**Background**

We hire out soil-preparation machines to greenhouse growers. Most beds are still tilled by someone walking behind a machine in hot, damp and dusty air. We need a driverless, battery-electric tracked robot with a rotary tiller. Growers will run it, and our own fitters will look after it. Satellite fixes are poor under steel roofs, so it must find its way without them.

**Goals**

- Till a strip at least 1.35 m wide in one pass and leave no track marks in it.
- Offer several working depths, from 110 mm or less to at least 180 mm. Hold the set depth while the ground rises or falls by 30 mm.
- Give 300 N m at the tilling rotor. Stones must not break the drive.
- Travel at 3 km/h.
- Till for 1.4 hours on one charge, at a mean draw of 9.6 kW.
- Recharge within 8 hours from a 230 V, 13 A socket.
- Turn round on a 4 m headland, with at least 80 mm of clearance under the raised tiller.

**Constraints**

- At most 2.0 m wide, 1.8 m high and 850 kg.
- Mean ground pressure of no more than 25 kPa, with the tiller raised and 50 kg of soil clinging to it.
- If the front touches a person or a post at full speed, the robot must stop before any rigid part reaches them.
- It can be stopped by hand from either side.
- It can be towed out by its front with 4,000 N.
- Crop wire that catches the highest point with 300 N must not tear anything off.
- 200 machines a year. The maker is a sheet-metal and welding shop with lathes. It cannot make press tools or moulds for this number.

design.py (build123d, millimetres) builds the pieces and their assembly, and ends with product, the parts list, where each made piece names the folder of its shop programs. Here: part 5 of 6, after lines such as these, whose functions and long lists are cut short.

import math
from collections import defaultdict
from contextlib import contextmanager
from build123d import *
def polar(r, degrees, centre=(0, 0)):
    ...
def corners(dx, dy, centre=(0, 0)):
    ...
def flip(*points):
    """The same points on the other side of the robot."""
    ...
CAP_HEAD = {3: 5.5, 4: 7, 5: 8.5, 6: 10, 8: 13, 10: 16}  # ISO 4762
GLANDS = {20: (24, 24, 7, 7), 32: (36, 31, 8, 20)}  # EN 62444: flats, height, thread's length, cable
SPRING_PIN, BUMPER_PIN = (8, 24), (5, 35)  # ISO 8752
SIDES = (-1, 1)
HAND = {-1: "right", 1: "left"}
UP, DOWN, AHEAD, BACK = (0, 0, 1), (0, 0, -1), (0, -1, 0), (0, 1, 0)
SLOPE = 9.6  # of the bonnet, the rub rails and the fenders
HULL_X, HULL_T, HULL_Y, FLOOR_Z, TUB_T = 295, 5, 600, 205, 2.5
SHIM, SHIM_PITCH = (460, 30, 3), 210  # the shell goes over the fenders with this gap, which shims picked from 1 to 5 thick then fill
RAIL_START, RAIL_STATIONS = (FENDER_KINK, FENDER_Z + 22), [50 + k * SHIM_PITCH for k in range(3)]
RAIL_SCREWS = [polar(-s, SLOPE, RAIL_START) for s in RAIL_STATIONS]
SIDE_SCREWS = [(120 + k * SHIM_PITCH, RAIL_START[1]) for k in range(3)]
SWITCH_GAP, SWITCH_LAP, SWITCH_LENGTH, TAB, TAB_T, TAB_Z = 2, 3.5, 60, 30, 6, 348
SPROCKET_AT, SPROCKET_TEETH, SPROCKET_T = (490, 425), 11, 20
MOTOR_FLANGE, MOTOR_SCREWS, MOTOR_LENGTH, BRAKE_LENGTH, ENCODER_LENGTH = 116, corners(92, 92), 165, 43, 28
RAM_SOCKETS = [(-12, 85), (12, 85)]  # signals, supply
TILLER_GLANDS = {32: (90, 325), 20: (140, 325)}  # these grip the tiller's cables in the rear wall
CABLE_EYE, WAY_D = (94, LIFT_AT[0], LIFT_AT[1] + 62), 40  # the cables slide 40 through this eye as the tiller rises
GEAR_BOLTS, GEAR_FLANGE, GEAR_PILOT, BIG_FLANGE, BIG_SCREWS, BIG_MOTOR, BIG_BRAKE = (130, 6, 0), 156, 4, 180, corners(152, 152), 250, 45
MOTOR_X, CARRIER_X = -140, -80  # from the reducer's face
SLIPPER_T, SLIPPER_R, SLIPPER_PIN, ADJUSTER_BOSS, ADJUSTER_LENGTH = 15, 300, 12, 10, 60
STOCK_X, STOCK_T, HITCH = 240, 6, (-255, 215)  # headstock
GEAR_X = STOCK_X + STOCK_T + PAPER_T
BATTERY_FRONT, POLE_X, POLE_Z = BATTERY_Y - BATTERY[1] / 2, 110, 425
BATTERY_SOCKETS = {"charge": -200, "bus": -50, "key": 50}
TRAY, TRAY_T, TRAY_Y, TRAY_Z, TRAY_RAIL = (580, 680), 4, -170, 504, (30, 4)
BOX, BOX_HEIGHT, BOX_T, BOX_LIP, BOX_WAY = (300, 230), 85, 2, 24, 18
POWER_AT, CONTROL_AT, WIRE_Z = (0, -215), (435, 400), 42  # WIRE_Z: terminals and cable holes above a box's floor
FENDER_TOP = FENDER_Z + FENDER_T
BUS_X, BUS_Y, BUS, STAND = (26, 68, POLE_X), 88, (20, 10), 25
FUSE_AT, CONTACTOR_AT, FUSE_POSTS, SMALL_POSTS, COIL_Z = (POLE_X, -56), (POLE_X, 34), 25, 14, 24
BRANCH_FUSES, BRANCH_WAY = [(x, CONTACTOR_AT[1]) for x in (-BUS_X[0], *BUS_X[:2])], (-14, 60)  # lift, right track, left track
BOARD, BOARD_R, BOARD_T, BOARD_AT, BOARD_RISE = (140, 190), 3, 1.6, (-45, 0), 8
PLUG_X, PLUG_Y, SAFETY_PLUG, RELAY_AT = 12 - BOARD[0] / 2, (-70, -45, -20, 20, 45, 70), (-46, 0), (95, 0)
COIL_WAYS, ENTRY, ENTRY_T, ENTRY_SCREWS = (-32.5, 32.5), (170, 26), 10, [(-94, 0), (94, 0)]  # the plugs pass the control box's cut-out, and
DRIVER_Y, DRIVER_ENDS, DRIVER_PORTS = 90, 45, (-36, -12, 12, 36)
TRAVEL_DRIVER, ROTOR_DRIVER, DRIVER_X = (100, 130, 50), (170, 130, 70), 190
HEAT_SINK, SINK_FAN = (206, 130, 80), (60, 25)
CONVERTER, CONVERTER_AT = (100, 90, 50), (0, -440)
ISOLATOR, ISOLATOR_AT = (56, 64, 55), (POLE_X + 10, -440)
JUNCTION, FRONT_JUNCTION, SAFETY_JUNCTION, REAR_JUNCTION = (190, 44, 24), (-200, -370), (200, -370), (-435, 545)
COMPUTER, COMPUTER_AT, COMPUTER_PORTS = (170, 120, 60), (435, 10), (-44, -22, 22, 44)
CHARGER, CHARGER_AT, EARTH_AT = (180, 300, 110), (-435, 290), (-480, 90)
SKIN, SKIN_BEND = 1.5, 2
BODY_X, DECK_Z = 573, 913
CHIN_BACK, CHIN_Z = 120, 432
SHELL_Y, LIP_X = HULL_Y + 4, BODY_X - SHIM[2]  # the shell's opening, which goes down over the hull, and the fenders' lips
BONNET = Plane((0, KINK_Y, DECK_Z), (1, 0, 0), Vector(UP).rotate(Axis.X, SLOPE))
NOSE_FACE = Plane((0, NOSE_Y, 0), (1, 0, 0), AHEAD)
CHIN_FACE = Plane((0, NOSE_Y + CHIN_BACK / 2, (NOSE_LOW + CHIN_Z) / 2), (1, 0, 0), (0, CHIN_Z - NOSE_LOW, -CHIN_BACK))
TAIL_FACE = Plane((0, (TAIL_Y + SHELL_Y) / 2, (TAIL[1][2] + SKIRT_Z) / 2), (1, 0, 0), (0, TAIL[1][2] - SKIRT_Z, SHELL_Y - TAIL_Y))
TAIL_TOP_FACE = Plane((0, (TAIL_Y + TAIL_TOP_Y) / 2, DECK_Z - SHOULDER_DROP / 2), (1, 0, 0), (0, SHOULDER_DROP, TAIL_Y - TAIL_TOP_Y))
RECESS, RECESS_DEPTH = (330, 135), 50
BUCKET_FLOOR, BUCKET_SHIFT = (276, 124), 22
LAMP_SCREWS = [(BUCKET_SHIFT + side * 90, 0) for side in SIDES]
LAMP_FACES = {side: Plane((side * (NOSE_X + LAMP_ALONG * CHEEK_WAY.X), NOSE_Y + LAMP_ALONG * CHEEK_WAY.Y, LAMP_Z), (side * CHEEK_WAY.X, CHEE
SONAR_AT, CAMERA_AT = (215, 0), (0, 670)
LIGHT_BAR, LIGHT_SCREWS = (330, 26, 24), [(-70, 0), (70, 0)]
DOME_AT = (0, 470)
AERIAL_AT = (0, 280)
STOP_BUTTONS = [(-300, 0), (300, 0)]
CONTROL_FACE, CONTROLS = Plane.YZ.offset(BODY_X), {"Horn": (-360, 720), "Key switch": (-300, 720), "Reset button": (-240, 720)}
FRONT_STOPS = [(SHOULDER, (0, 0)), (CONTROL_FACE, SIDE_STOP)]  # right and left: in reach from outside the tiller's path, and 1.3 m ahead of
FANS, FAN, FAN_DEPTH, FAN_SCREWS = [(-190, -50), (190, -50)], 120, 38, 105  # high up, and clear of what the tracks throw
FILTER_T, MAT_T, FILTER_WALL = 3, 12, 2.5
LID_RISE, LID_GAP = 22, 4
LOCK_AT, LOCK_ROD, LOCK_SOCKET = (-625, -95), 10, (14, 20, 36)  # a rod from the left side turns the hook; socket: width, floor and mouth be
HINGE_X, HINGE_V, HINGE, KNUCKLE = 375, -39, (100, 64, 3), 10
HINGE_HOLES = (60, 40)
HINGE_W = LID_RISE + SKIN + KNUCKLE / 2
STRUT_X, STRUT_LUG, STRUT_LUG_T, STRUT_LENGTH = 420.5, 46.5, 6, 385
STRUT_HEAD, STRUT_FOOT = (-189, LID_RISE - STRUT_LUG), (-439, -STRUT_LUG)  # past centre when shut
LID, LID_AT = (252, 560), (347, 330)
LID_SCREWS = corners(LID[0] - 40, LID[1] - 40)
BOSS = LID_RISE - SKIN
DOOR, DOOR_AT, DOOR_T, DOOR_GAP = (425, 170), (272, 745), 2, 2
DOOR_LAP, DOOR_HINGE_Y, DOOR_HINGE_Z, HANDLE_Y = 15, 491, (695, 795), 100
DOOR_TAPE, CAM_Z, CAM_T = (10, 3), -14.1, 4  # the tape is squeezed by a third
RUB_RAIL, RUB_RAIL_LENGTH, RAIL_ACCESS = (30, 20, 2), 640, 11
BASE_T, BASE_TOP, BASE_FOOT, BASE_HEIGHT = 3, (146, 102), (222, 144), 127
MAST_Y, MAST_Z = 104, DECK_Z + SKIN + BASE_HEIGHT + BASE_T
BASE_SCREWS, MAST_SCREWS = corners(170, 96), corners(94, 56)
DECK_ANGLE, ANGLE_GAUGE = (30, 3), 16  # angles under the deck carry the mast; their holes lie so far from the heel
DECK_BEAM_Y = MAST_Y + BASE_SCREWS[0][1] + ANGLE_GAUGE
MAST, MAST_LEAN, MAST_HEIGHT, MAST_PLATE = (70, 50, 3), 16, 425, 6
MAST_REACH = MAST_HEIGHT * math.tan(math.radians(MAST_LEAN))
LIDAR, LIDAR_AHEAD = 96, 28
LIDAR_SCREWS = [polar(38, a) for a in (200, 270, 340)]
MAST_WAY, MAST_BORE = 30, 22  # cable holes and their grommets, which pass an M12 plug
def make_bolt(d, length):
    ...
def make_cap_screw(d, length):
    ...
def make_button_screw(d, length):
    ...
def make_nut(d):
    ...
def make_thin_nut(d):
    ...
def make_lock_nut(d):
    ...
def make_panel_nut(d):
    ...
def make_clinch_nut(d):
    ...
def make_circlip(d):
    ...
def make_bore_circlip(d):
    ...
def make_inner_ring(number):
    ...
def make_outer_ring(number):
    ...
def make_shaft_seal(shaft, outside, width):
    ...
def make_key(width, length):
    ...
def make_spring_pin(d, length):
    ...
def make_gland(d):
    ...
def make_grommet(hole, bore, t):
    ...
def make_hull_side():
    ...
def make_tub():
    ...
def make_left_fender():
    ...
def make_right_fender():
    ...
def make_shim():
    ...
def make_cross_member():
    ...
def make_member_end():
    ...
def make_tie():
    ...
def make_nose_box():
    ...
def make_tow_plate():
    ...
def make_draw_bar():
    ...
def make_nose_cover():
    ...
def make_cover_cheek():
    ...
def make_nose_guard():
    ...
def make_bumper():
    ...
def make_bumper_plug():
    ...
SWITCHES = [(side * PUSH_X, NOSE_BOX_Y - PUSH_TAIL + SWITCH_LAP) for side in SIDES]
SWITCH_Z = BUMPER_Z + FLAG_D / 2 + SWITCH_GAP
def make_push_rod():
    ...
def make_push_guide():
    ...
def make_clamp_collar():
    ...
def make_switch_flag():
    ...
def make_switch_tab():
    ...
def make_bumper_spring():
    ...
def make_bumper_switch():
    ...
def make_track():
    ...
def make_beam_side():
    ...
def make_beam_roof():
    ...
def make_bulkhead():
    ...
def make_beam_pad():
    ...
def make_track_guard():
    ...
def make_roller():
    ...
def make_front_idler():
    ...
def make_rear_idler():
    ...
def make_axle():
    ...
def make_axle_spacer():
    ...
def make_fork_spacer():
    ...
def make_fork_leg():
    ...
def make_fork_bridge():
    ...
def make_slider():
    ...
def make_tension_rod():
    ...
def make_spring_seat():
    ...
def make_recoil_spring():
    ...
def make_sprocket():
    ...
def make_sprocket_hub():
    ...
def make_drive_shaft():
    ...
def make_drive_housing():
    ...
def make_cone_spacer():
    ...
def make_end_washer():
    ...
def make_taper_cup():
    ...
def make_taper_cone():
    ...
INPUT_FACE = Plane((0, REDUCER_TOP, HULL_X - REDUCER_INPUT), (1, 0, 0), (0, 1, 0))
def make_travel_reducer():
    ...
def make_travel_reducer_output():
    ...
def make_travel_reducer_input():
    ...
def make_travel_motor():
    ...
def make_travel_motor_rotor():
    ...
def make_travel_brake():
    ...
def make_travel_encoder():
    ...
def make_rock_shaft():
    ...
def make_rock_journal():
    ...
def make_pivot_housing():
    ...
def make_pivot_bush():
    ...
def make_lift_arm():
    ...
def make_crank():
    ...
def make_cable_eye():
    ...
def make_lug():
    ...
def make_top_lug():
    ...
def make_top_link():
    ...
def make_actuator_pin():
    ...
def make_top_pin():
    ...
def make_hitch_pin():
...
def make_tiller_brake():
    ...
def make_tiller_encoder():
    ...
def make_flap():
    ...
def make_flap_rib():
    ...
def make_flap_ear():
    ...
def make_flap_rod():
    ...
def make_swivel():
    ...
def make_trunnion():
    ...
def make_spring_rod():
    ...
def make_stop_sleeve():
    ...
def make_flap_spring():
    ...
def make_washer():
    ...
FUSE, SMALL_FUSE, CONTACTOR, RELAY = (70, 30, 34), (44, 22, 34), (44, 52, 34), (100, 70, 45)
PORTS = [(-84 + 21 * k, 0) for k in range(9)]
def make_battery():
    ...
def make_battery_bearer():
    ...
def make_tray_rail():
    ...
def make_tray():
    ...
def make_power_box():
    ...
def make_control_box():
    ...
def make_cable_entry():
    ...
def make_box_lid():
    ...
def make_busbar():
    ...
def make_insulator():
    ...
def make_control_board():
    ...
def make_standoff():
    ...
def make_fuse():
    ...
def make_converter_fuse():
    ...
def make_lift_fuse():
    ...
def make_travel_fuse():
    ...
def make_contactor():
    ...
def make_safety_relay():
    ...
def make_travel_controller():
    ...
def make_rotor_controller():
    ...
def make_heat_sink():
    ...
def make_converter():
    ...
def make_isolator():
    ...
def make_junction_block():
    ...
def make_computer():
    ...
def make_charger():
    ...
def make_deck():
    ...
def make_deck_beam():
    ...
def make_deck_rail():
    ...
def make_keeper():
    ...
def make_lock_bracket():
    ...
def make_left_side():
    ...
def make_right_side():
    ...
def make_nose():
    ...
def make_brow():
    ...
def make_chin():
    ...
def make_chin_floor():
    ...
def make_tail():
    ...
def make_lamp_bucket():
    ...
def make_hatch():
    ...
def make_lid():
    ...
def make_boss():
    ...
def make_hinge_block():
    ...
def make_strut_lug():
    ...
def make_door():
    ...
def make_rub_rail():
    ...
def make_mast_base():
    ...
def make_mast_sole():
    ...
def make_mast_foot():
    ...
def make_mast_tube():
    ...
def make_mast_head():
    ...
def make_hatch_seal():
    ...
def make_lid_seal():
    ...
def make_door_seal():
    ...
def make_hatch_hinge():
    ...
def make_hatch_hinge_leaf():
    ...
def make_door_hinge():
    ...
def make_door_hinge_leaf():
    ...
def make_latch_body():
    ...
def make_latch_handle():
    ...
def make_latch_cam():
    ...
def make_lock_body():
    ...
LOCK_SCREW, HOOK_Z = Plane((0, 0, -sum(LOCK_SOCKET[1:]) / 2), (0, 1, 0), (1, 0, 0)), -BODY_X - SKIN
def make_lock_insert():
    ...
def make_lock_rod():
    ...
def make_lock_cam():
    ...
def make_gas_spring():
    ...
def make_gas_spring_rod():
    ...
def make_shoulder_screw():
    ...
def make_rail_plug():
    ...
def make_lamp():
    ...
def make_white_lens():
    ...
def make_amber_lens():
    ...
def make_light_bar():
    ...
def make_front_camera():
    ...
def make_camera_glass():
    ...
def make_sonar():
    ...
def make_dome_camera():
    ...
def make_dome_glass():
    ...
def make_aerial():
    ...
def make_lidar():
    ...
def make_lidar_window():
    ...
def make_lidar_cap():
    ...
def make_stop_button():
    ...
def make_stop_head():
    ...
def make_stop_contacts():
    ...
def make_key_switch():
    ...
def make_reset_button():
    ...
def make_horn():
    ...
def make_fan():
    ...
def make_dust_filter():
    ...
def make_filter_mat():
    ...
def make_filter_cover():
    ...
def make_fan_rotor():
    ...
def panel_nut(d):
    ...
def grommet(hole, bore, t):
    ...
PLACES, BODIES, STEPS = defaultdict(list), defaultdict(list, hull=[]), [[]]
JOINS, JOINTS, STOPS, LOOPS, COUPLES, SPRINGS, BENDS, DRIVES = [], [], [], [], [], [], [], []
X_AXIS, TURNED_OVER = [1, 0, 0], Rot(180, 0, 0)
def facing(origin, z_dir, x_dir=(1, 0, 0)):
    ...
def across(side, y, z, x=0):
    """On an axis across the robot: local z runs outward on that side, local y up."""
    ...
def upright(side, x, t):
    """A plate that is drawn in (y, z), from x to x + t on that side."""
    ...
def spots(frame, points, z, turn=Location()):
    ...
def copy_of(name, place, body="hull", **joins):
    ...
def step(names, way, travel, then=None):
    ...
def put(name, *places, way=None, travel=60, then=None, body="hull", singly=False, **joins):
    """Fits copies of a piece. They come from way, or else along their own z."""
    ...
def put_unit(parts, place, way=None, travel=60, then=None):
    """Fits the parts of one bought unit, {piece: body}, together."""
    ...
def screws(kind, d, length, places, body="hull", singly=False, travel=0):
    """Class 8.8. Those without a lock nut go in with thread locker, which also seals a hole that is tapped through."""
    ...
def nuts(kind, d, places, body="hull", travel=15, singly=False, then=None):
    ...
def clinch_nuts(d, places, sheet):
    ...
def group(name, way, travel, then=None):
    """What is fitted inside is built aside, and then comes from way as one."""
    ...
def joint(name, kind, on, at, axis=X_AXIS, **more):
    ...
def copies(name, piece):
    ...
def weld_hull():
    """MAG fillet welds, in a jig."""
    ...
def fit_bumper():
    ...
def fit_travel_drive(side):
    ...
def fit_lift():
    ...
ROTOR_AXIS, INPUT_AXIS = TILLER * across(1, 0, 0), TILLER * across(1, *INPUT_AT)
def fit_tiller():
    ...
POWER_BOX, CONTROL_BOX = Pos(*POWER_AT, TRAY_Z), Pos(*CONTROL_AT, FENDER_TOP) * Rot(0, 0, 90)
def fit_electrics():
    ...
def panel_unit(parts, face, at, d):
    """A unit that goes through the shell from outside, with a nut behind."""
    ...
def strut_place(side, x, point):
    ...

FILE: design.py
def weld_shell():
    """Open corner joints, TIG welded from outside and ground."""
    deck = put("Deck", Pos())
    put("Boss", *[p for at in (LID_AT, *flip(LID_AT)) for p in spots(Pos(*at), LID_SCREWS, DECK_Z + SKIN)], weld=deck)
    put("Hinge block", *[BONNET.location * Pos(side * HINGE_X, HINGE_V + HINGE_HOLES[1] / 2, SKIN) for side in SIDES], weld=deck)
    put("Lock bracket", BONNET.location * across(1, *LOCK_AT, 45), way=DOWN, weld=deck)
    beam = put("Deck beam", facing((0, DECK_BEAM_Y, DECK_Z), X_AXIS, AHEAD), way=DOWN, weld=deck)
    put("Deck rail", *[facing((x - ANGLE_GAUGE, DECK_BEAM_Y, DECK_Z), BACK) for x, _ in BASE_SCREWS[:2]], way=DOWN, weld=deck + beam)
    sides = []
    for side in SIDES:
        lug = put("Strut lug", strut_place(side, STRUT_X + 5.5 + BOSS, STRUT_FOOT), way=DOWN, weld=deck)
        put("Boss", strut_place(side, STRUT_X + 5.5, STRUT_FOOT), way=DOWN, weld=lug)
        sides += put(f"{HAND[side].title()} side", Pos(), way=(side, 0, 0), travel=120, weld=deck)
    brow = put("Brow", Pos(), way=AHEAD, travel=200, weld=deck + sides)
    with group("nose", AHEAD, 200):
        nose = put("Nose", Pos(), weld=brow + sides)
        for face in LAMP_FACES.values():
            put("Lamp bucket", face.location, way=BACK, travel=100, weld=nose)
    chin = put("Chin", Pos(), way=DOWN, travel=100, weld=nose + sides)
    put("Chin floor", Pos(0, 0, CHIN_Z - SKIN), way=DOWN, weld=chin + sides)
    put("Tail", Pos(), way=BACK, travel=200, weld=deck + sides)

def fit_lamps_and_sensors():
    for face in LAMP_FACES.values():
        put_unit(dict.fromkeys(["Lamp", "White lens", "Amber lens"], "hull"), face.offset(-RECESS_DEPTH).location, travel=100)
        screws("Cap screw", 6, 12, spots(face.location, LAMP_SCREWS, -RECESS_DEPTH - SKIN, TURNED_OVER), travel=200)
        panel_unit(["Sonar"], face, SONAR_AT, 16)
    JOINS.append([*panel_unit(["Front camera", "Camera glass"], NOSE_FACE, CAMERA_AT, 32), "glue"])  # the window comes bonded in
    put("Light bar", CHIN_FACE.offset(SKIN).location)
    screws("Bolt", 6, 12, spots(CHIN_FACE.location, LIGHT_SCREWS, 0, TURNED_OVER))
    panel_unit(["Dome camera", "Dome glass"], Plane((*DOME_AT, DECK_Z), (*polar(1, 205), 0), UP), (0, 0), 16)
    panel_unit(["Aerial"], Plane.XY.offset(DECK_Z), AERIAL_AT, 16)
    for face, at in [(TAIL_TOP_FACE, at) for at in STOP_BUTTONS] + FRONT_STOPS:
        panel_unit(["Stop button", "Stop head"], face, at, 22)
        put("Stop contacts", face.location * Pos(*at, SKIN), way=tuple(-face.z_dir), travel=20)
    for piece, at in CONTROLS.items():
        panel_unit([piece], CONTROL_FACE, at, 22)
    for at in FANS:
        inside, outside = TAIL_FACE.location * Pos(*at) * TURNED_OVER, TAIL_FACE.location * Pos(*at, SKIN)
        frame = put("Dust filter", outside)
        put_unit({"Fan": "hull", "Fan rotor": "hull"}, inside, travel=30, then=(0, -150, 0))  # it blows inward; its rotor turns, but is given no joint
        screws("Cap screw", 4, 50, spots(outside, corners(FAN_SCREWS, FAN_SCREWS), FILTER_T))
        nuts("Lock nut", 4, spots(inside, corners(FAN_SCREWS, FAN_SCREWS), FAN_DEPTH), then=(0, -150, 0))
        put("Filter mat", outside)
        put("Filter cover", outside, snap=frame)


LIDAR_PLACE = Pos(0, MAST_Y - MAST_REACH - LIDAR_AHEAD, MAST_Z + MAST_HEIGHT + 2 * MAST_PLATE)


def fit_mast():
    on_deck, on_base = Pos(0, MAST_Y, DECK_Z + SKIN), Pos(0, MAST_Y, MAST_Z)
    put(grommet(MAST_WAY, MAST_BORE, SKIN), on_deck, travel=15, snap=["Deck-1"])
    with group("mast base", UP, 60):
        base = put("Mast base", on_deck)
        clinch_nuts(6, spots(on_base, MAST_SCREWS, -BASE_T, TURNED_OVER), base)
        put("Mast sole", on_deck, way=DOWN, weld=base)
    screws("Bolt", 6, 12, spots(on_deck, BASE_SCREWS, -SKIN - DECK_ANGLE[1], TURNED_OVER))
    with group("mast", UP, 60):
        foot = put("Mast foot", on_base)
        tube = put("Mast tube", on_base * Pos(0, 0, MAST_PLATE) * Rot(MAST_LEAN, 0, 0), weld=foot)
        put("Mast head", LIDAR_PLACE * Pos(0, 0, -MAST_PLATE), weld=tube)
        put(grommet(MAST_WAY, MAST_BORE, MAST_PLATE), on_base * TURNED_OVER, travel=15, snap=foot)
        put_unit(dict.fromkeys(["Lidar", "Lidar window", "Lidar cap"], "hull"), LIDAR_PLACE)
        screws("Cap screw", 5, 16, spots(LIDAR_PLACE, LIDAR_SCREWS, -MAST_PLATE, TURNED_OVER))
    screws("Button screw", 6, 16, spots(on_base, MAST_SCREWS, MAST_PLATE))


def hang_door(side):
    door, face = f"{HAND[side]} door", BODY_X + SKIN
    sheet = put("Door", upright(side, face + DOOR_GAP, DOOR_T), way=(side, 0, 0), body=door)
    for z in DOOR_HINGE_Z:
        fixed, leaf = put_unit({"Door hinge": "hull", "Door hinge leaf": door}, facing((side * face, DOOR_HINGE_Y, z), (side, 0, 0), BACK))
        JOINS.extend([[fixed, f"{HAND[side].title()} side-1", "weld"], [leaf, *sheet, "weld"]])
    tape = copy_of("Door seal", upright(side, face, DOOR_TAPE[1]), glue=[f"{HAND[side].title()} side-1"])
    STEPS[-1].append({"put": [tape], "in_place": "wound"})  # laid round the opening from its roll, after coating and with the door open
    joint(door, "hinge", "hull", (side * (face + 6), DOOR_HINGE_Y, DOOR_AT[1]), (0, 0, side), range=[0, 170], after={f"{HAND[side]} latch": 90})


def fit_latch(side):
    latch, door = f"{HAND[side]} latch", f"{HAND[side]} door"
    place = facing((side * (BODY_X + SKIN + DOOR_GAP + DOOR_T), HANDLE_Y, DOOR_AT[1]), (side, 0, 0), AHEAD)
    pair = put_unit({"Latch body": door, "Latch handle": latch}, place)
    put(panel_nut(22), place * Pos(0, 0, -DOOR_T) * TURNED_OVER * Rot(0, 0, 30), body=door)
    put("Latch cam", place, way=(-side, 0, 0), body=latch)
    screws("Bolt", 6, 10, [place * Pos(0, 0, CAM_Z - CAM_T) * TURNED_OVER], latch)
    joint(latch, "hinge", door, place.position, (side, 0, 0), range=[0, 90], holds_by=pair)


def fit_hatch_lock():
    lock, place = "hatch lock", BONNET.location * across(1, *LOCK_AT, BODY_X + SKIN)
    pair = put_unit({"Lock body": "hull", "Lock insert": lock}, place)
    put(panel_nut(22), place * Pos(0, 0, -SKIN) * TURNED_OVER)
    with group("lock rod", (-1, 0, 0), BODY_X - 40):
        rod = put("Lock rod", place, body=lock)
        put("Lock cam", place * Pos(0, 0, HOOK_Z), way=(-1, 0, 0), body=lock, weld=rod)
    screws("Cap screw", 4, 20, [place * LOCK_SCREW.offset(LOCK_SOCKET[0] / 2).location], lock)
    nuts("Lock nut", 4, [place * LOCK_SCREW.offset(-LOCK_SOCKET[0] / 2).location * TURNED_OVER], lock)
    joint(lock, "hinge", "hull", place.position, (-1, 0, 0), range=[0, 90], holds_by=pair)


def fit_hatch():
    hinges = {side: BONNET.location * Pos(side * HINGE_X, HINGE_V, LID_RISE + SKIN) for side in SIDES}
    with group("hatch", -BONNET.y_dir, 24, BONNET.z_dir * 120):
        hatch = put("Hatch", BONNET.location, body="hatch")
        put("Strut lug", *[strut_place(side, STRUT_X + 5.5, STRUT_HEAD) for side in SIDES], way=DOWN, body="hatch", weld=hatch)
        put("Keeper", BONNET.location * facing((0, *LOCK_AT), AHEAD), way=DOWN, body="hatch", weld=hatch)
        for hinge in hinges.values():
            put_unit({"Hatch hinge": "hull", "Hatch hinge leaf": "hatch"}, hinge)
            screws("Button screw", 6, 12, spots(hinge, corners(*HINGE_HOLES)[:2], HINGE[2]), "hatch")
            nuts("Lock nut", 6, spots(hinge, corners(*HINGE_HOLES)[:2], -SKIN, TURNED_OVER), "hatch")
    pivot, shut = (HINGE_V, HINGE_W), math.dist(STRUT_HEAD, STRUT_FOOT)
    for side, hinge in hinges.items():
        screws("Button screw", 6, 16, spots(hinge, corners(*HINGE_HOLES)[2:], HINGE[2]))
        tube, rod = f"{HAND[side]} gas spring", f"{HAND[side]} gas spring rod"
        foot, head = [strut_place(side, STRUT_X, p).position for p in (STRUT_FOOT, STRUT_HEAD)]
        step([copy_of("Gas spring", facing(foot, head - foot), tube), copy_of("Gas spring rod", facing(head, foot - head), rod)], (-side, 0, 0), 30)
        for point, body in ((STRUT_FOOT, "hull"), (STRUT_HEAD, "hatch")):
            put("Shoulder screw", strut_place(side, STRUT_X + 5.5, point) * TURNED_OVER, travel=30, body=body)
        joint(tube, "hinge", "hull", foot)
        joint(rod, "slide", tube, head, (head - foot).normalized(), range=[STRUT_LENGTH - 150 - shut, STRUT_LENGTH - shut])
        LOOPS.append({"between": [rod, "hatch"], "at": list(head), "axis": X_AXIS})
    joint("hatch", "hinge", "hull", BONNET.from_local_coords((0, *pivot)), (-1, 0, 0), range=[0, 78], after={"hatch lock": 90})  # open, the gas springs give 48 N m against its 11


def fit_shell():
    with group("shell", UP, 500):
        weld_shell()
        for side in SIDES:
            hang_door(side)
        for side in SIDES:
            fit_latch(side)
        fit_lamps_and_sensors()
        fit_mast()
        put("Hatch seal", BONNET.location, snap=["Deck-1"])
        put("Lid seal", *[Pos(*at, DECK_Z) for at in (LID_AT, *flip(LID_AT))], snap=["Deck-1"])
        fit_hatch_lock()
        fit_hatch()
    for side in SIDES:
        screws("Button screw", 6, 12, [across(side, *p, BODY_X + SKIN) for p in SIDE_SCREWS])
        rail = facing((side * (BODY_X + SKIN + RUB_RAIL[0] / 2), *RAIL_START), -BONNET.y_dir, (side, 0, 0))
        with group(f"{HAND[side]} rub rail", (side, 0, 0), 60):
            tube = put("Rub rail", rail)
            put("Rail plug", rail * TURNED_OVER, rail * Pos(0, 0, RUB_RAIL_LENGTH), press=tube)
        screws("Button screw", 6, 16, [across(side, *p, BODY_X + SKIN + RUB_RAIL[2]) for p in RAIL_SCREWS], travel=45)
        for middle, slope in ((SIDE_SCREWS[1], 0), (RAIL_SCREWS[1], SLOPE)):
            put("Shim", upright(side, LIP_X, SHIM[2]) * Pos(*middle) * Rot(0, 0, slope), way=(0, *polar(1, slope - 90)), travel=40)
        lid = Pos(side * LID_AT[0], LID_AT[1], DECK_Z)
        put("Lid", lid)
        screws("Button screw", 6, 12, spots(lid, LID_SCREWS, LID_RISE + SKIN))


# ======== Cables

CABLES = []
PLUS, MINUS, PHASES, SIGNAL = "red rubber", "black rubber", "orange rubber", "grey rubber"
BUS_Z, TRUNK_Z = TRAY_Z + BOX_T + WIRE_Z, FENDER_TOP + BOX_T + WIRE_Z
RISER_Y = BATTERY_FRONT - 55  # between the battery and the tub's front wall


def laid(body, d, route):
    """The points of a cable that lies on one body, along straight runs with round bends."""
    points, through = [Vector(p) for p in route], []
    runs = [b - a for a, b in zip(points, points[1:])]
    backs = [0, *[5 * d * math.tan(math.radians(a.get_angle(b) / 2)) for a, b in zip(runs, runs[1:])], 0]
    room = [1, *[min(1, (run.length - 2) / (backs[k] + backs[k + 1] or 1)) for k, run in enumerate(runs)], 1]
    for k, run in enumerate(runs):
        for end, sign in ((k, 1), (k + 1, -1)):
            point = points[end] + run.normalized() * sign * backs[end] * min(room[end : end + 2])
            through.append([body, [round(v, 2) for v in point], [round(v, 4) for v in run.normalized()]])
    return through


def cable(d, finish, *route, on_lift=()):
    # Its lugs, its plugs and the ties that hold it every 200 are not drawn
    CABLES.append({"d": d, "finish": finish, "through": laid("hull", d, route) + laid("lift", d, on_lift)})


def rise(x, y, z0, z1):
    return (x, y, z0), (x, y, z1)


def behind(face, at, depth, more=40):
    """The way straight out of a socket that lies depth behind a face of the shell."""
    return [face.from_local_coords((*at, -depth - run)) for run in (0, more)]


def controller_top(x):
    return TRAY_Z + (TRAVEL_DRIVER[2] if x else HEAT_SINK[2] + ROTOR_DRIVER[2])


def port(x, number, z):
    """Up to z from one of the four small sockets of the controller at x."""
    return rise(x + DRIVER_PORTS[number], DRIVER_Y, controller_top(x) + 10, z)


def supply(x, pole, z):
    """Down from z into the plus (1) or minus (-1) pole of the controller at x."""
    return rise(x + pole * BUS_X[0], DRIVER_Y - DRIVER_ENDS, z, controller_top(x) + 14)


def in_box(x, y, z=WIRE_Z):
    return POWER_AT[0] + x, POWER_AT[1] + y, TRAY_Z + BOX_T + z


def trunk(number, y):
    """From a plug on the control board, out through the cable entry, and forward to y."""
    plugs = [(PLUG_X, plug_y) for plug_y in PLUG_Y] + [SAFETY_PLUG]
    x, plug_y, z = (CONTROL_BOX * Pos(*BOARD_AT) * Pos(*plugs[number], BOARD_RISE + BOARD_T)).position
    return *rise(x, plug_y, z, TRUNK_Z), (x, y, TRUNK_Z)


def front_port(number, z, junction=FRONT_JUNCTION):
    return rise(junction[0], junction[1] + PORTS[number][0], z, TRAY_Z + JUNCTION[2] + 10)


def safety_port(number, z):
    return front_port(number, z, SAFETY_JUNCTION)


def rear_port(number, z):
    return rise(REAR_JUNCTION[0] + PORTS[number][0], REAR_JUNCTION[1], z, FENDER_TOP + JUNCTION[2] + 10)


def battery_lead(x, z):
    """From a socket of the battery, up to z."""
    return (x, BATTERY_FRONT - 10, POLE_Z), *rise(x, RISER_Y, POLE_Z, z)


def ram_socket(number):
    return [Plane(PLACES["Actuator"][0]).from_local_coords((*RAM_SOCKETS[number], z)) for z in (-40, 16)]


def lay_power_cables():
    near, middle, pole = BUS_X
    inner, outer, bus = CONTACTOR_AT[1] + SMALL_POSTS, CONTACTOR_AT[1] - SMALL_POSTS, CAP_HEAD[8] / 2
    isolator = [ISOLATOR_AT[1] + side * (ISOLATOR[1] / 2 + 12) for side in SIDES]
    tap_y, converter_y = FUSE_AT[1] + FUSE_POSTS, CONVERTER_AT[1] + CONVERTER[1] / 2 + 12
    cable(12, PLUS, *battery_lead(pole, BUS_Z), (pole, isolator[0], BUS_Z))
    cable(12, PLUS, (pole, isolator[1], BUS_Z), in_box(pole, FUSE_AT[1] - FUSE_POSTS - 5))
    cable(12, PLUS, in_box(pole, tap_y + 5), in_box(pole, outer - 5))
    cable(12, MINUS, *battery_lead(-pole, BUS_Z), in_box(-pole, outer - 5))
    # The converter is fed ahead of the contactors, whose coils it supplies
    cable(5, PLUS, in_box(pole - 5, tap_y), in_box(near + 5, tap_y))
    cable(5, PLUS, in_box(near, tap_y - 2 * SMALL_POSTS - 5), (near, converter_y, BUS_Z))
    cable(5, MINUS, in_box(5 - pole, outer), in_box(-middle, outer), in_box(-near, -70), (-near, converter_y, BUS_Z))
    for side, finish in ((1, PLUS), (-1, MINUS)):
        cable(12, finish, in_box(side * pole, inner + 5), in_box(side * pole, BUS_Y - bus))
        cable(12, finish, in_box(side * near, BUS_Y + bus), *rise(side * near, -38, BUS_Z, 715), *supply(0, side, 715))
    for side, x in zip(SIDES, BUS_X):
        cable(7, PLUS, in_box(x, BUS_Y - bus), in_box(x, inner + 5))
        cable(7, PLUS, in_box(x, outer - 5, WIRE_Z + 3), in_box(x, *BRANCH_WAY), in_box(side * DRIVER_X, *BRANCH_WAY), (side * DRIVER_X, -60, 600), *supply(side * DRIVER_X, 1, 600))
    cable(7, MINUS, in_box(-middle, BUS_Y + bus), (-middle, -35, BUS_Z), (-DRIVER_X - near, -35, BUS_Z), (-DRIVER_X - near, 10, 600), *supply(-DRIVER_X, -1, 600))
    cable(7, MINUS, in_box(-pole, BUS_Y + bus), *rise(-pole, -68, BUS_Z, 615), (DRIVER_X - near, -68, 615), *supply(DRIVER_X, -1, 615))
    cable(5, PLUS, in_box(near - 5, inner), in_box(near - 15, inner), in_box(15 - near, outer), in_box(5 - near, outer))
    ahead, socket = ram_socket(1)
    for off, finish, (x, y) in ((2.7, PLUS, (5 - near, inner)), (-2.7, MINUS, (bus - near, BUS_Y))):  # the lift's two cores run side by side
        lane = [(off, -85, BUS_Z), (off, off - 10, 520), (off - 122, off - 10, 520), (off - 122, ahead.Y - off, ahead.Z)]
        cable(5, finish, in_box(x, y), in_box(off, y + 12), *lane, ahead + Vector(off, -off), socket + Vector(off, 0))
    x, z = CHARGER_AT[0] + 50, FENDER_TOP + 50
    cable(10, PHASES, (x, CHARGER_AT[1] - CHARGER[1] / 2 - 12, z), (x, -10, z), (-255, -80, z), (-255, -200, BUS_Z), (-240, RISER_Y, BUS_Z), *battery_lead(BATTERY_SOCKETS["charge"], POLE_Z)[1::-1])
    cable(4, "green rubber", (EARTH_AT[0], CHARGER_AT[1] - CHARGER[1] / 2, FENDER_TOP + 30), *rise(*EARTH_AT, FENDER_TOP + 30, FENDER_TOP + 5))


def lay_drive_cables():
    plug_y = DRIVER_Y + DRIVER_ENDS
    for side in SIDES:
        motor = Plane(across(side, *SPROCKET_AT) * INPUT_FACE.location)
        power, brake, counter = [[motor.from_local_coords((0, out, z)) for out in (135, face)] for face, z in ((75, 125), (64, MOTOR_LENGTH + 28), (42, MOTOR_LENGTH + BRAKE_LENGTH + 14))]
        cable(14, PHASES, *rise(side * DRIVER_X, plug_y, controller_top(DRIVER_X) + 14, power[0].Z), *power)
        cable(5, MINUS, *port(side * DRIVER_X, 3 * (side > 0), brake[0].Z), *brake)
        cable(6, SIGNAL, *port(side * DRIVER_X, 1 + (side > 0), counter[0].Z), *counter)
    (eye_x, eye_y, eye_z), (_, y, z) = CABLE_EYE, INPUT_AXIS.position

    def to_gland(d, high):
        x, low = TILLER_GLANDS[d]
        return *rise(x, 350, high, low), (x, HULL_Y + GLANDS[d][1], low)

    def from_eye(x, lane, socket_x, socket_r):
        """Over the left lift arm, and from ahead into a socket of the motor."""
        return (x, eye_y - 8, eye_z), (x, lane, eye_z), (STOCK_X, lane + 60, eye_z + 70), (socket_x, lane + 120, z), (socket_x, y - socket_r, z)

    tail = GEAR_X - MOTOR_X + BIG_MOTOR
    cable(GLANDS[32][3], PHASES, *rise(0, plug_y, controller_top(0) + 14, 750), *to_gland(32, 750), on_lift=from_eye(eye_x - 4, eye_y + 95, tail - 60, 120))
    cable(GLANDS[20][3], SIGNAL, *port(0, 2, 700), (60, 200, 700), *to_gland(20, 630), on_lift=from_eye(eye_x + 10.5, eye_y + 70, tail + BIG_BRAKE + 14, 42))


def lay_control_cables():
    high, box = TRUNK_Z + 24, Plane(CONTROL_BOX)
    cable(8, SIGNAL, *trunk(0, COMPUTER_AT[1] + COMPUTER[1] / 2 + 12))
    cable(9, SIGNAL, *trunk(1, 195), (CONTROL_AT[0] - PLUG_Y[1], 195, 820), (-300, 330, 820), *rear_port(8, 820))
    cable(9, SIGNAL, *trunk(2, 135), (278, 135, high), (278, -250, high), *front_port(8, 640))
    cable(8, "yellow rubber", *trunk(6, 150), (266, 150, high), (266, -240, 620), *safety_port(8, 600))
    cable(9, PLUS, *trunk(3, 165), (254, 165, high), (254, -150, 640), *rise(CONVERTER_AT[0] + BUS_X[0], CONVERTER_AT[1], 620, TRAY_Z + CONVERTER[2] + 10))
    cable(6, SIGNAL, *trunk(4, 193), (240, 193, 645), (130, 150, 625), *port(DRIVER_X, 1, 625)[::-1])
    cable(6, SIGNAL, *port(DRIVER_X, 0, 700), *port(0, 3, 700)[::-1])
    cable(6, SIGNAL, *port(0, 0, 690), *port(-DRIVER_X, 3, 690)[::-1])
    fan = (10 - 1.5 * SINK_FAN[0], DRIVER_Y + (HEAT_SINK[1] + SINK_FAN[1]) / 2)
    cable(4, MINUS, *port(0, 1, 685), *rise(*fan, 685, TRAY_Z + (HEAT_SINK[2] + SINK_FAN[0]) / 2 - 3))
    cable(6, SIGNAL, *trunk(5, 208), (270, 208, 645), (60, 230, 590), *ram_socket(0))
    relay_x, relay_z = RELAY_AT[0] - 31, RELAY[2] + 7
    cable(7, SIGNAL, *[box.from_local_coords(p) for p in (*rise(BOARD_AT[0] - PLUG_X, PLUG_Y[3], BOARD_RISE + BOARD_T, relay_z), (relay_x, PLUG_Y[3], relay_z))])
    for side, way, turn_y, lane in zip(SIDES, COIL_WAYS, (120, 179), (290, 242)):  # coil and mirror contact: a lead of its own for each contactor
        x, y, z = in_box(side * (CONTACTOR_AT[0] + CONTACTOR[1] / 2), CONTACTOR_AT[1], COIL_Z)
        inside = [box.from_local_coords(p) for p in ((relay_x, way, relay_z), (BOARD_AT[0], way, BOX_T + WIRE_Z))]
        down = [(lane, -110, 620), (215, y, z)] if side > 0 else [(lane, y, high + 24), *rise(-215, y, 660, z)]
        cable(6, "yellow rubber", *inside, (CONTROL_AT[0] - way, turn_y, TRUNK_Z), (lane, turn_y, high), *down, (x, y, z))
    cable(6, SIGNAL, *battery_lead(BATTERY_SOCKETS["bus"], 590), *front_port(0, 590))
    cable(6, SIGNAL, (CHARGER_AT[0], CHARGER_AT[1] + CHARGER[1] / 2 + 12, FENDER_TOP + 90), *rear_port(4, FENDER_TOP + 90))
    horn, key_switch, reset = [behind(CONTROL_FACE, at, 47 - SKIN) for at in CONTROLS.values()]
    cable(4, MINUS, *horn, *front_port(7, horn[0].Z))
    cable(5, SIGNAL, *key_switch, (300, -400, 680), *battery_lead(BATTERY_SOCKETS["key"], 600)[::-1])
    cable(5, "yellow rubber", *reset, (300, -290, 650), *safety_port(6, 620))


def lay_sensor_cables():
    for k, side in enumerate(SIDES):
        cable(5, "yellow rubber", *rise(*SWITCHES[k], SWITCH_Z + SWITCH_LENGTH, 572), *safety_port(1 - k, 600))
        cable(7, MINUS, *behind(LAMP_FACES[side], (BUCKET_SHIFT, 0), RECESS_DEPTH + 16), (side * 80 - 160, -480, 640), *front_port(3 + k, 640))
        cable(5, SIGNAL, *behind(LAMP_FACES[side], SONAR_AT, 32 - SKIN), (side * 110 - 160, -440, 660), *front_port(5 + k, 660))
        cable(6, "yellow rubber", *behind(*FRONT_STOPS[k], 47 - SKIN), *safety_port(4 - k, 745 - 45 * k))
        cable(6, "yellow rubber", *behind(TAIL_TOP_FACE, STOP_BUTTONS[k], 47 - SKIN, 30 + 10 * k), *[(270, 610, 790), (-380, 610, 790)] * k, *rear_port(5 + k, 790))
        edge, lane = [TAIL_FACE.from_local_coords((FANS[k][0] - FAN / 2 - run, FANS[k][1], 6 - FAN_DEPTH)) for run in (0, 40)]
        cable(4, MINUS, edge, lane, (lane.X, 595, 730 - 15 * k), (-350, 595, 730 - 15 * k), *rear_port(3 + 4 * k, 730 - 15 * k))
    cable(6, MINUS, *behind(CHIN_FACE, (0, 0), 14 - SKIN, 160), *front_port(2, 615))
    x, z = COMPUTER_AT[0] - COMPUTER[0] / 2 - 12, FENDER_TOP + 34
    mast = (LIDAR_PLACE * Pos(0, LIDAR_AHEAD, -10)).position
    leads = [[*behind(NOSE_FACE, CAMERA_AT, 28 - SKIN), (150, -560, 685), (x - 30, -440, 730)], [mast, mast - Vector(0, 0, 20), *rise(0, MAST_Y, MAST_Z + 25, 860)], rise(*AERIAL_AT, DECK_Z + SKIN - 16, 860), rise(*DOME_AT, DECK_Z + SKIN - 16, 860)]
    for lead, y in zip(leads, COMPUTER_PORTS):
        cable(6, "blue rubber", *lead, *rise(x - 30, COMPUTER_AT[1] + y, lead[-1][2], z), (x, COMPUTER_AT[1] + y, z))


if __name__ == "__main__":
    weld_hull()
    fit_bumper()
    fit_lift()
    for track_side in SIDES:
        fit_travel_drive(track_side)
    fit_electrics()
    fit_tiller()
    fit_shell()
    lay_power_cables()
    lay_drive_cables()
    lay_control_cables()
    lay_sensor_cables()

    assembly = Compound(children=[
        *copies("Tub", make_tub()),  # Tub
        *copies("Clinch nut M6", make_clinch_nut(6)),  # Clinch nut M6
        *copies("Battery bearer", make_battery_bearer()),  # Battery bearer
        *copies("Nose box", make_nose_box()),  # Nose box
        *copies("Switch tab", make_switch_tab()),  # Switch tab
        *copies("Hull side", make_hull_side()),  # Hull side
        *copies("Right fender", make_right_fender()),  # Right fender
        *copies("Clinch nut M5", make_clinch_nut(5)),  # Clinch nut M5
        *copies("Tray rail", make_tray_rail()),  # Tray rail
        *copies("Left fender", make_left_fender()),  # Left fender
        *copies("Cross member", make_cross_member()),  # Cross member
        *copies("Member end", make_member_end()),  # Member end
        *copies("Draw bar", make_draw_bar()),  # Draw bar
        *copies("Tow plate", make_tow_plate()),  # Tow plate
        *copies("Tie", make_tie()),  # Tie
        *copies("Lug", make_lug()),  # Lug
        *copies("Push guide", make_push_guide()),  # Push guide
        *copies("Button screw M6x20", make_button_screw(6, 20)),  # Button screw M6x20
        *copies("Lock nut M6", make_lock_nut(6)),  # Lock nut M6
        *copies("Clamp collar", make_clamp_collar()),  # Clamp collar
        *copies("Bumper spring", make_bumper_spring()),  # Bumper spring
        *copies("Push rod", make_push_rod()),  # Push rod
        *copies("Cap screw M6x16", make_cap_screw(6, 16)),  # Cap screw M6x16
        *copies("Switch flag", make_switch_flag()),  # Switch flag
        *copies("Bolt M10x25", make_bolt(10, 25)),  # Bolt M10x25
        *copies("Nose cover", make_nose_cover()),  # Nose cover
        *copies("Cover cheek", make_cover_cheek()),  # Cover cheek
        *copies("Bolt M6x12", make_bolt(6, 12)),  # Bolt M6x12
        *copies("Nose guard", make_nose_guard()),  # Nose guard
        *copies("Button screw M6x12", make_button_screw(6, 12)),  # Button screw M6x12
        *copies("Bumper", make_bumper()),  # Bumper
        *copies("Bumper plug", make_bumper_plug()),  # Bumper plug
        *copies("Bumper pin", make_spring_pin(*BUMPER_PIN)),  # Bumper pin
        *copies("Panel nut M12", make_panel_nut(12)),  # Panel nut M12
        *copies("Bumper switch", make_bumper_switch()),  # Bumper switch
        *copies("Actuator", make_actuator()),  # Actuator
        *copies("Actuator rod", make_actuator_rod()),  # Actuator rod
        *copies("Actuator pin", make_actuator_pin()),  # Actuator pin
        *copies("Circlip 16", make_circlip(16)),  # Circlip 16
        *copies("Actuator cover", make_actuator_cover()),  # Actuator cover
        *copies("Actuator boot", make_actuator_boot()),  # Actuator boot
        *copies("Button screw M6x10", make_button_screw(6, 10)),  # Button screw M6x10
        *copies("Boot clamp", make_boot_clamp()),  # Boot clamp
        *copies("Rock shaft", make_rock_shaft()),  # Rock shaft
        *copies("Crank", make_crank()),  # Crank
        *copies("Lift arm", make_lift_arm()),  # Lift arm
        *copies("Rock journal", make_rock_journal()),  # Rock journal
        *copies("Cable eye", make_cable_eye()),  # Cable eye
        *copies("Pivot housing", make_pivot_housing()),  # Pivot housing
        *copies("Pivot bush", make_pivot_bush()),  # Pivot bush
        *copies("Bolt M10x16", make_bolt(10, 16)),  # Bolt M10x16
        *copies("Gland M32", make_gland(32)),  # Gland M32
        *copies("Panel nut M32", make_panel_nut(32)),  # Panel nut M32
        *copies("Gland M20", make_gland(20)),  # Gland M20
        *copies("Panel nut M20", make_panel_nut(20)),  # Panel nut M20
        *copies("Grommet 40x30x2.5", make_grommet(40, 30, 2.5)),  # Grommet 40x30x2.5
        *copies("Drive housing", make_drive_housing()),  # Drive housing
        *copies("Taper cup", make_taper_cup()),  # Taper cup
        *copies("Drive shaft", make_drive_shaft()),  # Drive shaft
        *copies("Taper cone", make_taper_cone()),  # Taper cone
        *copies("Cone spacer", make_cone_spacer()),  # Cone spacer
        *copies("Shaft seal 60x80x8", make_shaft_seal(60, 80, 8)),  # Shaft seal 60x80x8
        *copies("Key 10x70", make_key(10, 70)),  # Key 10x70
        *copies("Key 10x50", make_key(10, 50)),  # Key 10x50
        *copies("Sprocket hub", make_sprocket_hub()),  # Sprocket hub
        *copies("End washer", make_end_washer()),  # End washer
        *copies("Bolt M12x30", make_bolt(12, 30)),  # Bolt M12x30
        *copies("Travel reducer", make_travel_reducer()),  # Travel reducer
        *copies("Travel reducer output", make_travel_reducer_output()),  # Travel reducer output
        *copies("Travel reducer input", make_travel_reducer_input()),  # Travel reducer input
        *copies("Travel motor", make_travel_motor()),  # Travel motor
        *copies("Travel motor rotor", make_travel_motor_rotor()),  # Travel motor rotor
        *copies("Travel brake", make_travel_brake()),  # Travel brake
        *copies("Travel encoder", make_travel_encoder()),  # Travel encoder
        *copies("Cap screw M8x25", make_cap_screw(8, 25)),  # Cap screw M8x25
        *copies("Spring pin", make_spring_pin(*SPRING_PIN)),  # Spring pin
        *copies("Cap screw M10x35", make_cap_screw(10, 35)),  # Cap screw M10x35
        *copies("Beam roof", make_beam_roof()),  # Beam roof
        *copies("Bulkhead", make_bulkhead()),  # Bulkhead
        *copies("Beam side", make_beam_side()),  # Beam side
        *copies("Beam pad", make_beam_pad()),  # Beam pad
        *copies("Fork bridge", make_fork_bridge()),  # Fork bridge
        *copies("Fork leg", make_fork_leg()),  # Fork leg
        *copies("Front idler", make_front_idler()),  # Front idler
        *copies("Axle", make_axle()),  # Axle
        *copies("Inner ring 6204", make_inner_ring(6204)),  # Inner ring 6204
        *copies("Outer ring 6204", make_outer_ring(6204)),  # Outer ring 6204
        *copies("Fork spacer", make_fork_spacer()),  # Fork spacer
        *copies("Shaft seal 25x47x7", make_shaft_seal(25, 47, 7)),  # Shaft seal 25x47x7
        *copies("Tension rod", make_tension_rod()),  # Tension rod
        *copies("Thin nut M20", make_thin_nut(20)),  # Thin nut M20

        *copies("Nut M20", make_nut(20)),  # Nut M20
        *copies("Spring seat", make_spring_seat()),  # Spring seat
        *copies("Recoil spring", make_recoil_spring()),  # Recoil spring
        *copies("Lock nut M20", make_lock_nut(20)),  # Lock nut M20
        *copies("Slider", make_slider()),  # Slider
        *copies("Bolt M10x30", make_bolt(10, 30)),  # Bolt M10x30
        *copies("Rear idler", make_rear_idler()),  # Rear idler
        *copies("Axle spacer", make_axle_spacer()),  # Axle spacer
        *copies("Roller", make_roller()),  # Roller
        *copies("Track guard", make_track_guard()),  # Track guard
        *copies("Cap screw M5x8", make_cap_screw(5, 8)),  # Cap screw M5x8
        *copies("Bolt M12x25", make_bolt(12, 25)),  # Bolt M12x25
        *copies("Sprocket", make_sprocket()),  # Sprocket
        *copies("Bolt M12x35", make_bolt(12, 35)),  # Bolt M12x35
        *copies("Track", make_track()),  # Track
        *copies("Battery", make_battery()),  # Battery
        *copies("Tray", make_tray()),  # Tray
        *copies("Cap screw M5x10", make_cap_screw(5, 10)),  # Cap screw M5x10
        *copies("Travel controller", make_travel_controller()),  # Travel controller
        *copies("Heat sink", make_heat_sink()),  # Heat sink
        *copies("Converter", make_converter()),  # Converter
        *copies("Isolator", make_isolator()),  # Isolator
        *copies("Junction block", make_junction_block()),  # Junction block
        *copies("Rotor controller", make_rotor_controller()),  # Rotor controller
        *copies("Cap screw M5x12", make_cap_screw(5, 12)),  # Cap screw M5x12
        *copies("Computer", make_computer()),  # Computer
        *copies("Charger", make_charger()),  # Charger
        *copies("Power box", make_power_box()),  # Power box
        *copies("Clinch nut M4", make_clinch_nut(4)),  # Clinch nut M4
        *copies("Grommet 18x12x2", make_grommet(18, 12, 2)),  # Grommet 18x12x2
        *copies("Fuse", make_fuse()),  # Fuse
        *copies("Converter fuse", make_converter_fuse()),  # Converter fuse
        *copies("Contactor", make_contactor()),  # Contactor
        *copies("Lift fuse", make_lift_fuse()),  # Lift fuse
        *copies("Travel fuse", make_travel_fuse()),  # Travel fuse
        *copies("Insulator", make_insulator()),  # Insulator
        *copies("Busbar", make_busbar()),  # Busbar
        *copies("Button screw M6x16", make_button_screw(6, 16)),  # Button screw M6x16
        *copies("Cap screw M8x16", make_cap_screw(8, 16)),  # Cap screw M8x16
        *copies("Box lid", make_box_lid()),  # Box lid
        *copies("Button screw M4x8", make_button_screw(4, 8)),  # Button screw M4x8
        *copies("Control box", make_control_box()),  # Control box
        *copies("Standoff", make_standoff()),  # Standoff
        *copies("Cable entry", make_cable_entry()),  # Cable entry
        *copies("Cap screw M4x20", make_cap_screw(4, 20)),  # Cap screw M4x20
        *copies("Lock nut M4", make_lock_nut(4)),  # Lock nut M4
        *copies("Control board", make_control_board()),  # Control board
        *copies("Cap screw M3x6", make_cap_screw(3, 6)),  # Cap screw M3x6
        *copies("Safety relay", make_safety_relay()),  # Safety relay
        *copies("Hood", make_hood()),  # Hood
        *copies("Hood end", make_hood_end()),  # Hood end
        *copies("Case band", make_case_band()),  # Case band
        *copies("Right case side", make_right_case_side()),  # Right case side
        *copies("Left case side", make_left_case_side()),  # Left case side
        *copies("Case rim", make_case_rim()),  # Case rim
        *copies("Adjuster boss", make_adjuster_boss()),  # Adjuster boss
        *copies("Oil boss", make_oil_boss()),  # Oil boss
        *copies("Share seat", make_share_seat()),  # Share seat
        *copies("Headstock plate", make_headstock_plate()),  # Headstock plate
        *copies("Cross tube", make_cross_tube()),  # Cross tube
        *copies("Headstock bar", make_headstock_bar()),  # Headstock bar
        *copies("Top lug", make_top_lug()),  # Top lug
        *copies("Share", make_share()),  # Share
        *copies("Curtain", make_curtain()),  # Curtain
        *copies("Curtain strip", make_curtain_strip()),  # Curtain strip
        *copies("Rotor sprocket", make_rotor_sprocket()),  # Rotor sprocket
        *copies("Drive stub", make_drive_stub()),  # Drive stub
        *copies("Rotor spacer", make_rotor_spacer()),  # Rotor spacer
        *copies("Inner ring 6209", make_inner_ring(6209)),  # Inner ring 6209
        *copies("Outer ring 6209", make_outer_ring(6209)),  # Outer ring 6209
        *copies("Hub gasket", make_hub_gasket()),  # Hub gasket
        *copies("Drive hub", make_drive_hub()),  # Drive hub
        *copies("Cassette seal", make_cassette_seal()),  # Cassette seal
        *copies("Cap screw M8x20", make_cap_screw(8, 20)),  # Cap screw M8x20
        *copies("Chain slipper", make_chain_slipper()),  # Chain slipper
        *copies("Slipper spacer", make_slipper_spacer()),  # Slipper spacer
        *copies("Bolt M12x80", make_bolt(12, 80)),  # Bolt M12x80
        *copies("Lock nut M12", make_lock_nut(12)),  # Lock nut M12
        *copies("Input sprocket", make_input_sprocket()),  # Input sprocket
        *copies("Cross shaft", make_cross_shaft()),  # Cross shaft
        *copies("Input spacer", make_input_spacer()),  # Input spacer
        *copies("Input gasket", make_input_gasket()),  # Input gasket
        *copies("Input housing", make_input_housing()),  # Input housing
        *copies("Inner ring 6305", make_inner_ring(6305)),  # Inner ring 6305
        *copies("Outer ring 6305", make_outer_ring(6305)),  # Outer ring 6305
        *copies("Circlip 25", make_circlip(25)),  # Circlip 25
        *copies("Bore circlip 62", make_bore_circlip(62)),  # Bore circlip 62
        *copies("End cover", make_end_cover()),  # End cover
        *copies("Reducer gasket", make_reducer_gasket()),  # Reducer gasket
        *copies("Rotor reducer", make_rotor_reducer()),  # Rotor reducer
        *copies("Rotor reducer output", make_rotor_reducer_output()),  # Rotor reducer output
        *copies("Rotor reducer input", make_rotor_reducer_input()),  # Rotor reducer input
        *copies("Tiller motor", make_tiller_motor()),  # Tiller motor
        *copies("Tiller motor rotor", make_tiller_motor_rotor()),  # Tiller motor rotor
        *copies("Tiller brake", make_tiller_brake()),  # Tiller brake
        *copies("Tiller encoder", make_tiller_encoder()),  # Tiller encoder
        *copies("Cap screw M10x30", make_cap_screw(10, 30)),  # Cap screw M10x30
        *copies("Chain", make_chain()),  # Chain
        *copies("Nut M10", make_nut(10)),  # Nut M10
        *copies("Bolt M10x60", make_bolt(10, ADJUSTER_LENGTH)),  # Bolt M10x60
        *copies("Oil plug", make_oil_plug()),  # Oil plug
        *copies("Case gasket", make_case_gasket()),  # Case gasket
        *copies("Case lid", make_case_lid()),  # Case lid
        *copies("Filler boss", make_filler_boss()),  # Filler boss
        *copies("Filler plug", make_filler_plug()),  # Filler plug
        *copies("Rotor tube", make_rotor_tube()),  # Rotor tube
        *copies("Blade flange", make_blade_flange()),  # Blade flange
        *copies("Rotor sleeve", make_rotor_sleeve()),  # Rotor sleeve
        *copies("Free stub", make_free_stub()),  # Free stub
        *copies("Right blade", make_right_blade()),  # Right blade
        *copies("Left blade", make_left_blade()),  # Left blade
        *copies("Bolt M12x40", make_bolt(12, 40)),  # Bolt M12x40
        *copies("Free hub", make_free_hub()),  # Free hub
        *copies("Inner ring 6307", make_inner_ring(6307)),  # Inner ring 6307
        *copies("Outer ring 6307", make_outer_ring(6307)),  # Outer ring 6307
        *copies("Circlip 35", make_circlip(35)),  # Circlip 35
        *copies("Bore circlip 80", make_bore_circlip(80)),  # Bore circlip 80
        *copies("Free side plate", make_free_side_plate()),  # Free side plate
        *copies("Socket arm", make_socket_arm()),  # Socket arm
        *copies("Leg socket", make_leg_socket()),  # Leg socket
        *copies("Bolt M8x16", make_bolt(8, 16)),  # Bolt M8x16
        *copies("Hub cap", make_hub_cap()),  # Hub cap
        *copies("Bolt M8x20", make_bolt(8, 20)),  # Bolt M8x20
        *copies("Depth leg", make_depth_leg()),  # Depth leg
        *copies("Skid", make_skid()),  # Skid
        *copies("Leg cap", make_leg_cap()),  # Leg cap
        *copies("Leg boss", make_leg_boss()),  # Leg boss
        *copies("Leg sleeve", make_leg_sleeve()),  # Leg sleeve
        *copies("Bolt M10x65", make_bolt(10, 65)),  # Bolt M10x65
        *copies("Lock nut M10", make_lock_nut(10)),  # Lock nut M10
        *copies("Leg head", make_leg_head()),  # Leg head
        *copies("Flap", make_flap()),  # Flap
        *copies("Flap rib", make_flap_rib()),  # Flap rib
        *copies("Flap ear", make_flap_ear()),  # Flap ear
        *copies("Flap rod", make_flap_rod()),  # Flap rod
        *copies("Trunnion", make_trunnion()),  # Trunnion
        *copies("Spring rod", make_spring_rod()),  # Spring rod
        *copies("Nut M12", make_nut(12)),  # Nut M12
        *copies("Washer", make_washer()),  # Washer
        *copies("Stop sleeve", make_stop_sleeve()),  # Stop sleeve
        *copies("Flap spring", make_flap_spring()),  # Flap spring
        *copies("Swivel", make_swivel()),  # Swivel
        *copies("Hitch pin", make_hitch_pin()),  # Hitch pin
        *copies("Circlip 22", make_circlip(22)),  # Circlip 22
        *copies("Top link", make_top_link()),  # Top link
        *copies("Top pin", make_top_pin()),  # Top pin
        *copies("Circlip 19", make_circlip(19)),  # Circlip 19
        *copies("Deck", make_deck()),  # Deck
        *copies("Boss", make_boss()),  # Boss
        *copies("Hinge block", make_hinge_block()),  # Hinge block
        *copies("Lock bracket", make_lock_bracket()),  # Lock bracket
        *copies("Deck beam", make_deck_beam()),  # Deck beam
        *copies("Deck rail", make_deck_rail()),  # Deck rail
        *copies("Strut lug", make_strut_lug()),  # Strut lug
        *copies("Right side", make_right_side()),  # Right side
        *copies("Left side", make_left_side()),  # Left side
        *copies("Brow", make_brow()),  # Brow
        *copies("Nose", make_nose()),  # Nose
        *copies("Lamp bucket", make_lamp_bucket()),  # Lamp bucket
        *copies("Chin", make_chin()),  # Chin
        *copies("Chin floor", make_chin_floor()),  # Chin floor
        *copies("Tail", make_tail()),  # Tail
        *copies("Door", make_door()),  # Door
        *copies("Door hinge", make_door_hinge()),  # Door hinge
        *copies("Door hinge leaf", make_door_hinge_leaf()),  # Door hinge leaf
        *copies("Door seal", make_door_seal()),  # Door seal
        *copies("Latch body", make_latch_body()),  # Latch body
        *copies("Latch handle", make_latch_handle()),  # Latch handle
        *copies("Panel nut M22", make_panel_nut(22)),  # Panel nut M22
        *copies("Latch cam", make_latch_cam()),  # Latch cam
        *copies("Bolt M6x10", make_bolt(6, 10)),  # Bolt M6x10
        *copies("Lamp", make_lamp()),  # Lamp
        *copies("White lens", make_white_lens()),  # White lens
        *copies("Amber lens", make_amber_lens()),  # Amber lens
        *copies("Cap screw M6x12", make_cap_screw(6, 12)),  # Cap screw M6x12
        *copies("Sonar", make_sonar()),  # Sonar
        *copies("Panel nut M16", make_panel_nut(16)),  # Panel nut M16
        *copies("Front camera", make_front_camera()),  # Front camera
        *copies("Camera glass", make_camera_glass()),  # Camera glass
        *copies("Light bar", make_light_bar()),  # Light bar
        *copies("Dome camera", make_dome_camera()),  # Dome camera
        *copies("Dome glass", make_dome_glass()),  # Dome glass
        *copies("Aerial", make_aerial()),  # Aerial
        *copies("Stop button", make_stop_button()),  # Stop button
        *copies("Stop head", make_stop_head()),  # Stop head
        *copies("Stop contacts", make_stop_contacts()),  # Stop contacts
        *copies("Horn", make_horn()),  # Horn
        *copies("Key switch", make_key_switch()),  # Key switch
        *copies("Reset button", make_reset_button()),  # Reset button
        *copies("Dust filter", make_dust_filter()),  # Dust filter
        *copies("Fan", make_fan()),  # Fan
        *copies("Fan rotor", make_fan_rotor()),  # Fan rotor
        *copies("Cap screw M4x50", make_cap_screw(4, 50)),  # Cap screw M4x50
        *copies("Filter mat", make_filter_mat()),  # Filter mat
        *copies("Filter cover", make_filter_cover()),  # Filter cover
        *copies("Grommet 30x22x1.5", make_grommet(30, 22, 1.5)),  # Grommet 30x22x1.5
        *copies("Mast base", make_mast_base()),  # Mast base
        *copies("Mast sole", make_mast_sole()),  # Mast sole
        *copies("Mast foot", make_mast_foot()),  # Mast foot
        *copies("Mast tube", make_mast_tube()),  # Mast tube
        *copies("Mast head", make_mast_head()),  # Mast head
        *copies("Grommet 30x22x6", make_grommet(30, 22, 6)),  # Grommet 30x22x6
        *copies("Lidar", make_lidar()),  # Lidar
        *copies("Lidar window", make_lidar_window()),  # Lidar window
        *copies("Lidar cap", make_lidar_cap()),  # Lidar cap
        *copies("Cap screw M5x16", make_cap_screw(5, 16)),  # Cap screw M5x16
        *copies("Hatch seal", make_hatch_seal()),  # Hatch seal
        *copies("Lid seal", make_lid_seal()),  # Lid seal
        *copies("Lock body", make_lock_body()),  # Lock body
        *copies("Lock insert", make_lock_insert()),  # Lock insert
        *copies("Lock rod", make_lock_rod()),  # Lock rod
        *copies("Lock cam", make_lock_cam()),  # Lock cam
        *copies("Hatch", make_hatch()),  # Hatch
        *copies("Keeper", make_keeper()),  # Keeper
        *copies("Hatch hinge", make_hatch_hinge()),  # Hatch hinge
        *copies("Hatch hinge leaf", make_hatch_hinge_leaf()),  # Hatch hinge leaf
        *copies("Gas spring", make_gas_spring()),  # Gas spring
        *copies("Gas spring rod", make_gas_spring_rod()),  # Gas spring rod
        *copies("Shoulder screw", make_shoulder_screw()),  # Shoulder screw
        *copies("Rub rail", make_rub_rail()),  # Rub rail
        *copies("Rail plug", make_rail_plug()),  # Rail plug
        *copies("Shim", make_shim()),  # Shim
        *copies("Lid", make_lid()),  # Lid
    ])

    def every(*names):
        return [f"{name}-{k + 1}" for name in names for k in range(len(PLACES[name]))]

    product = {
        "name": "Tracked greenhouse tilling robot",
        "yearly": 200,
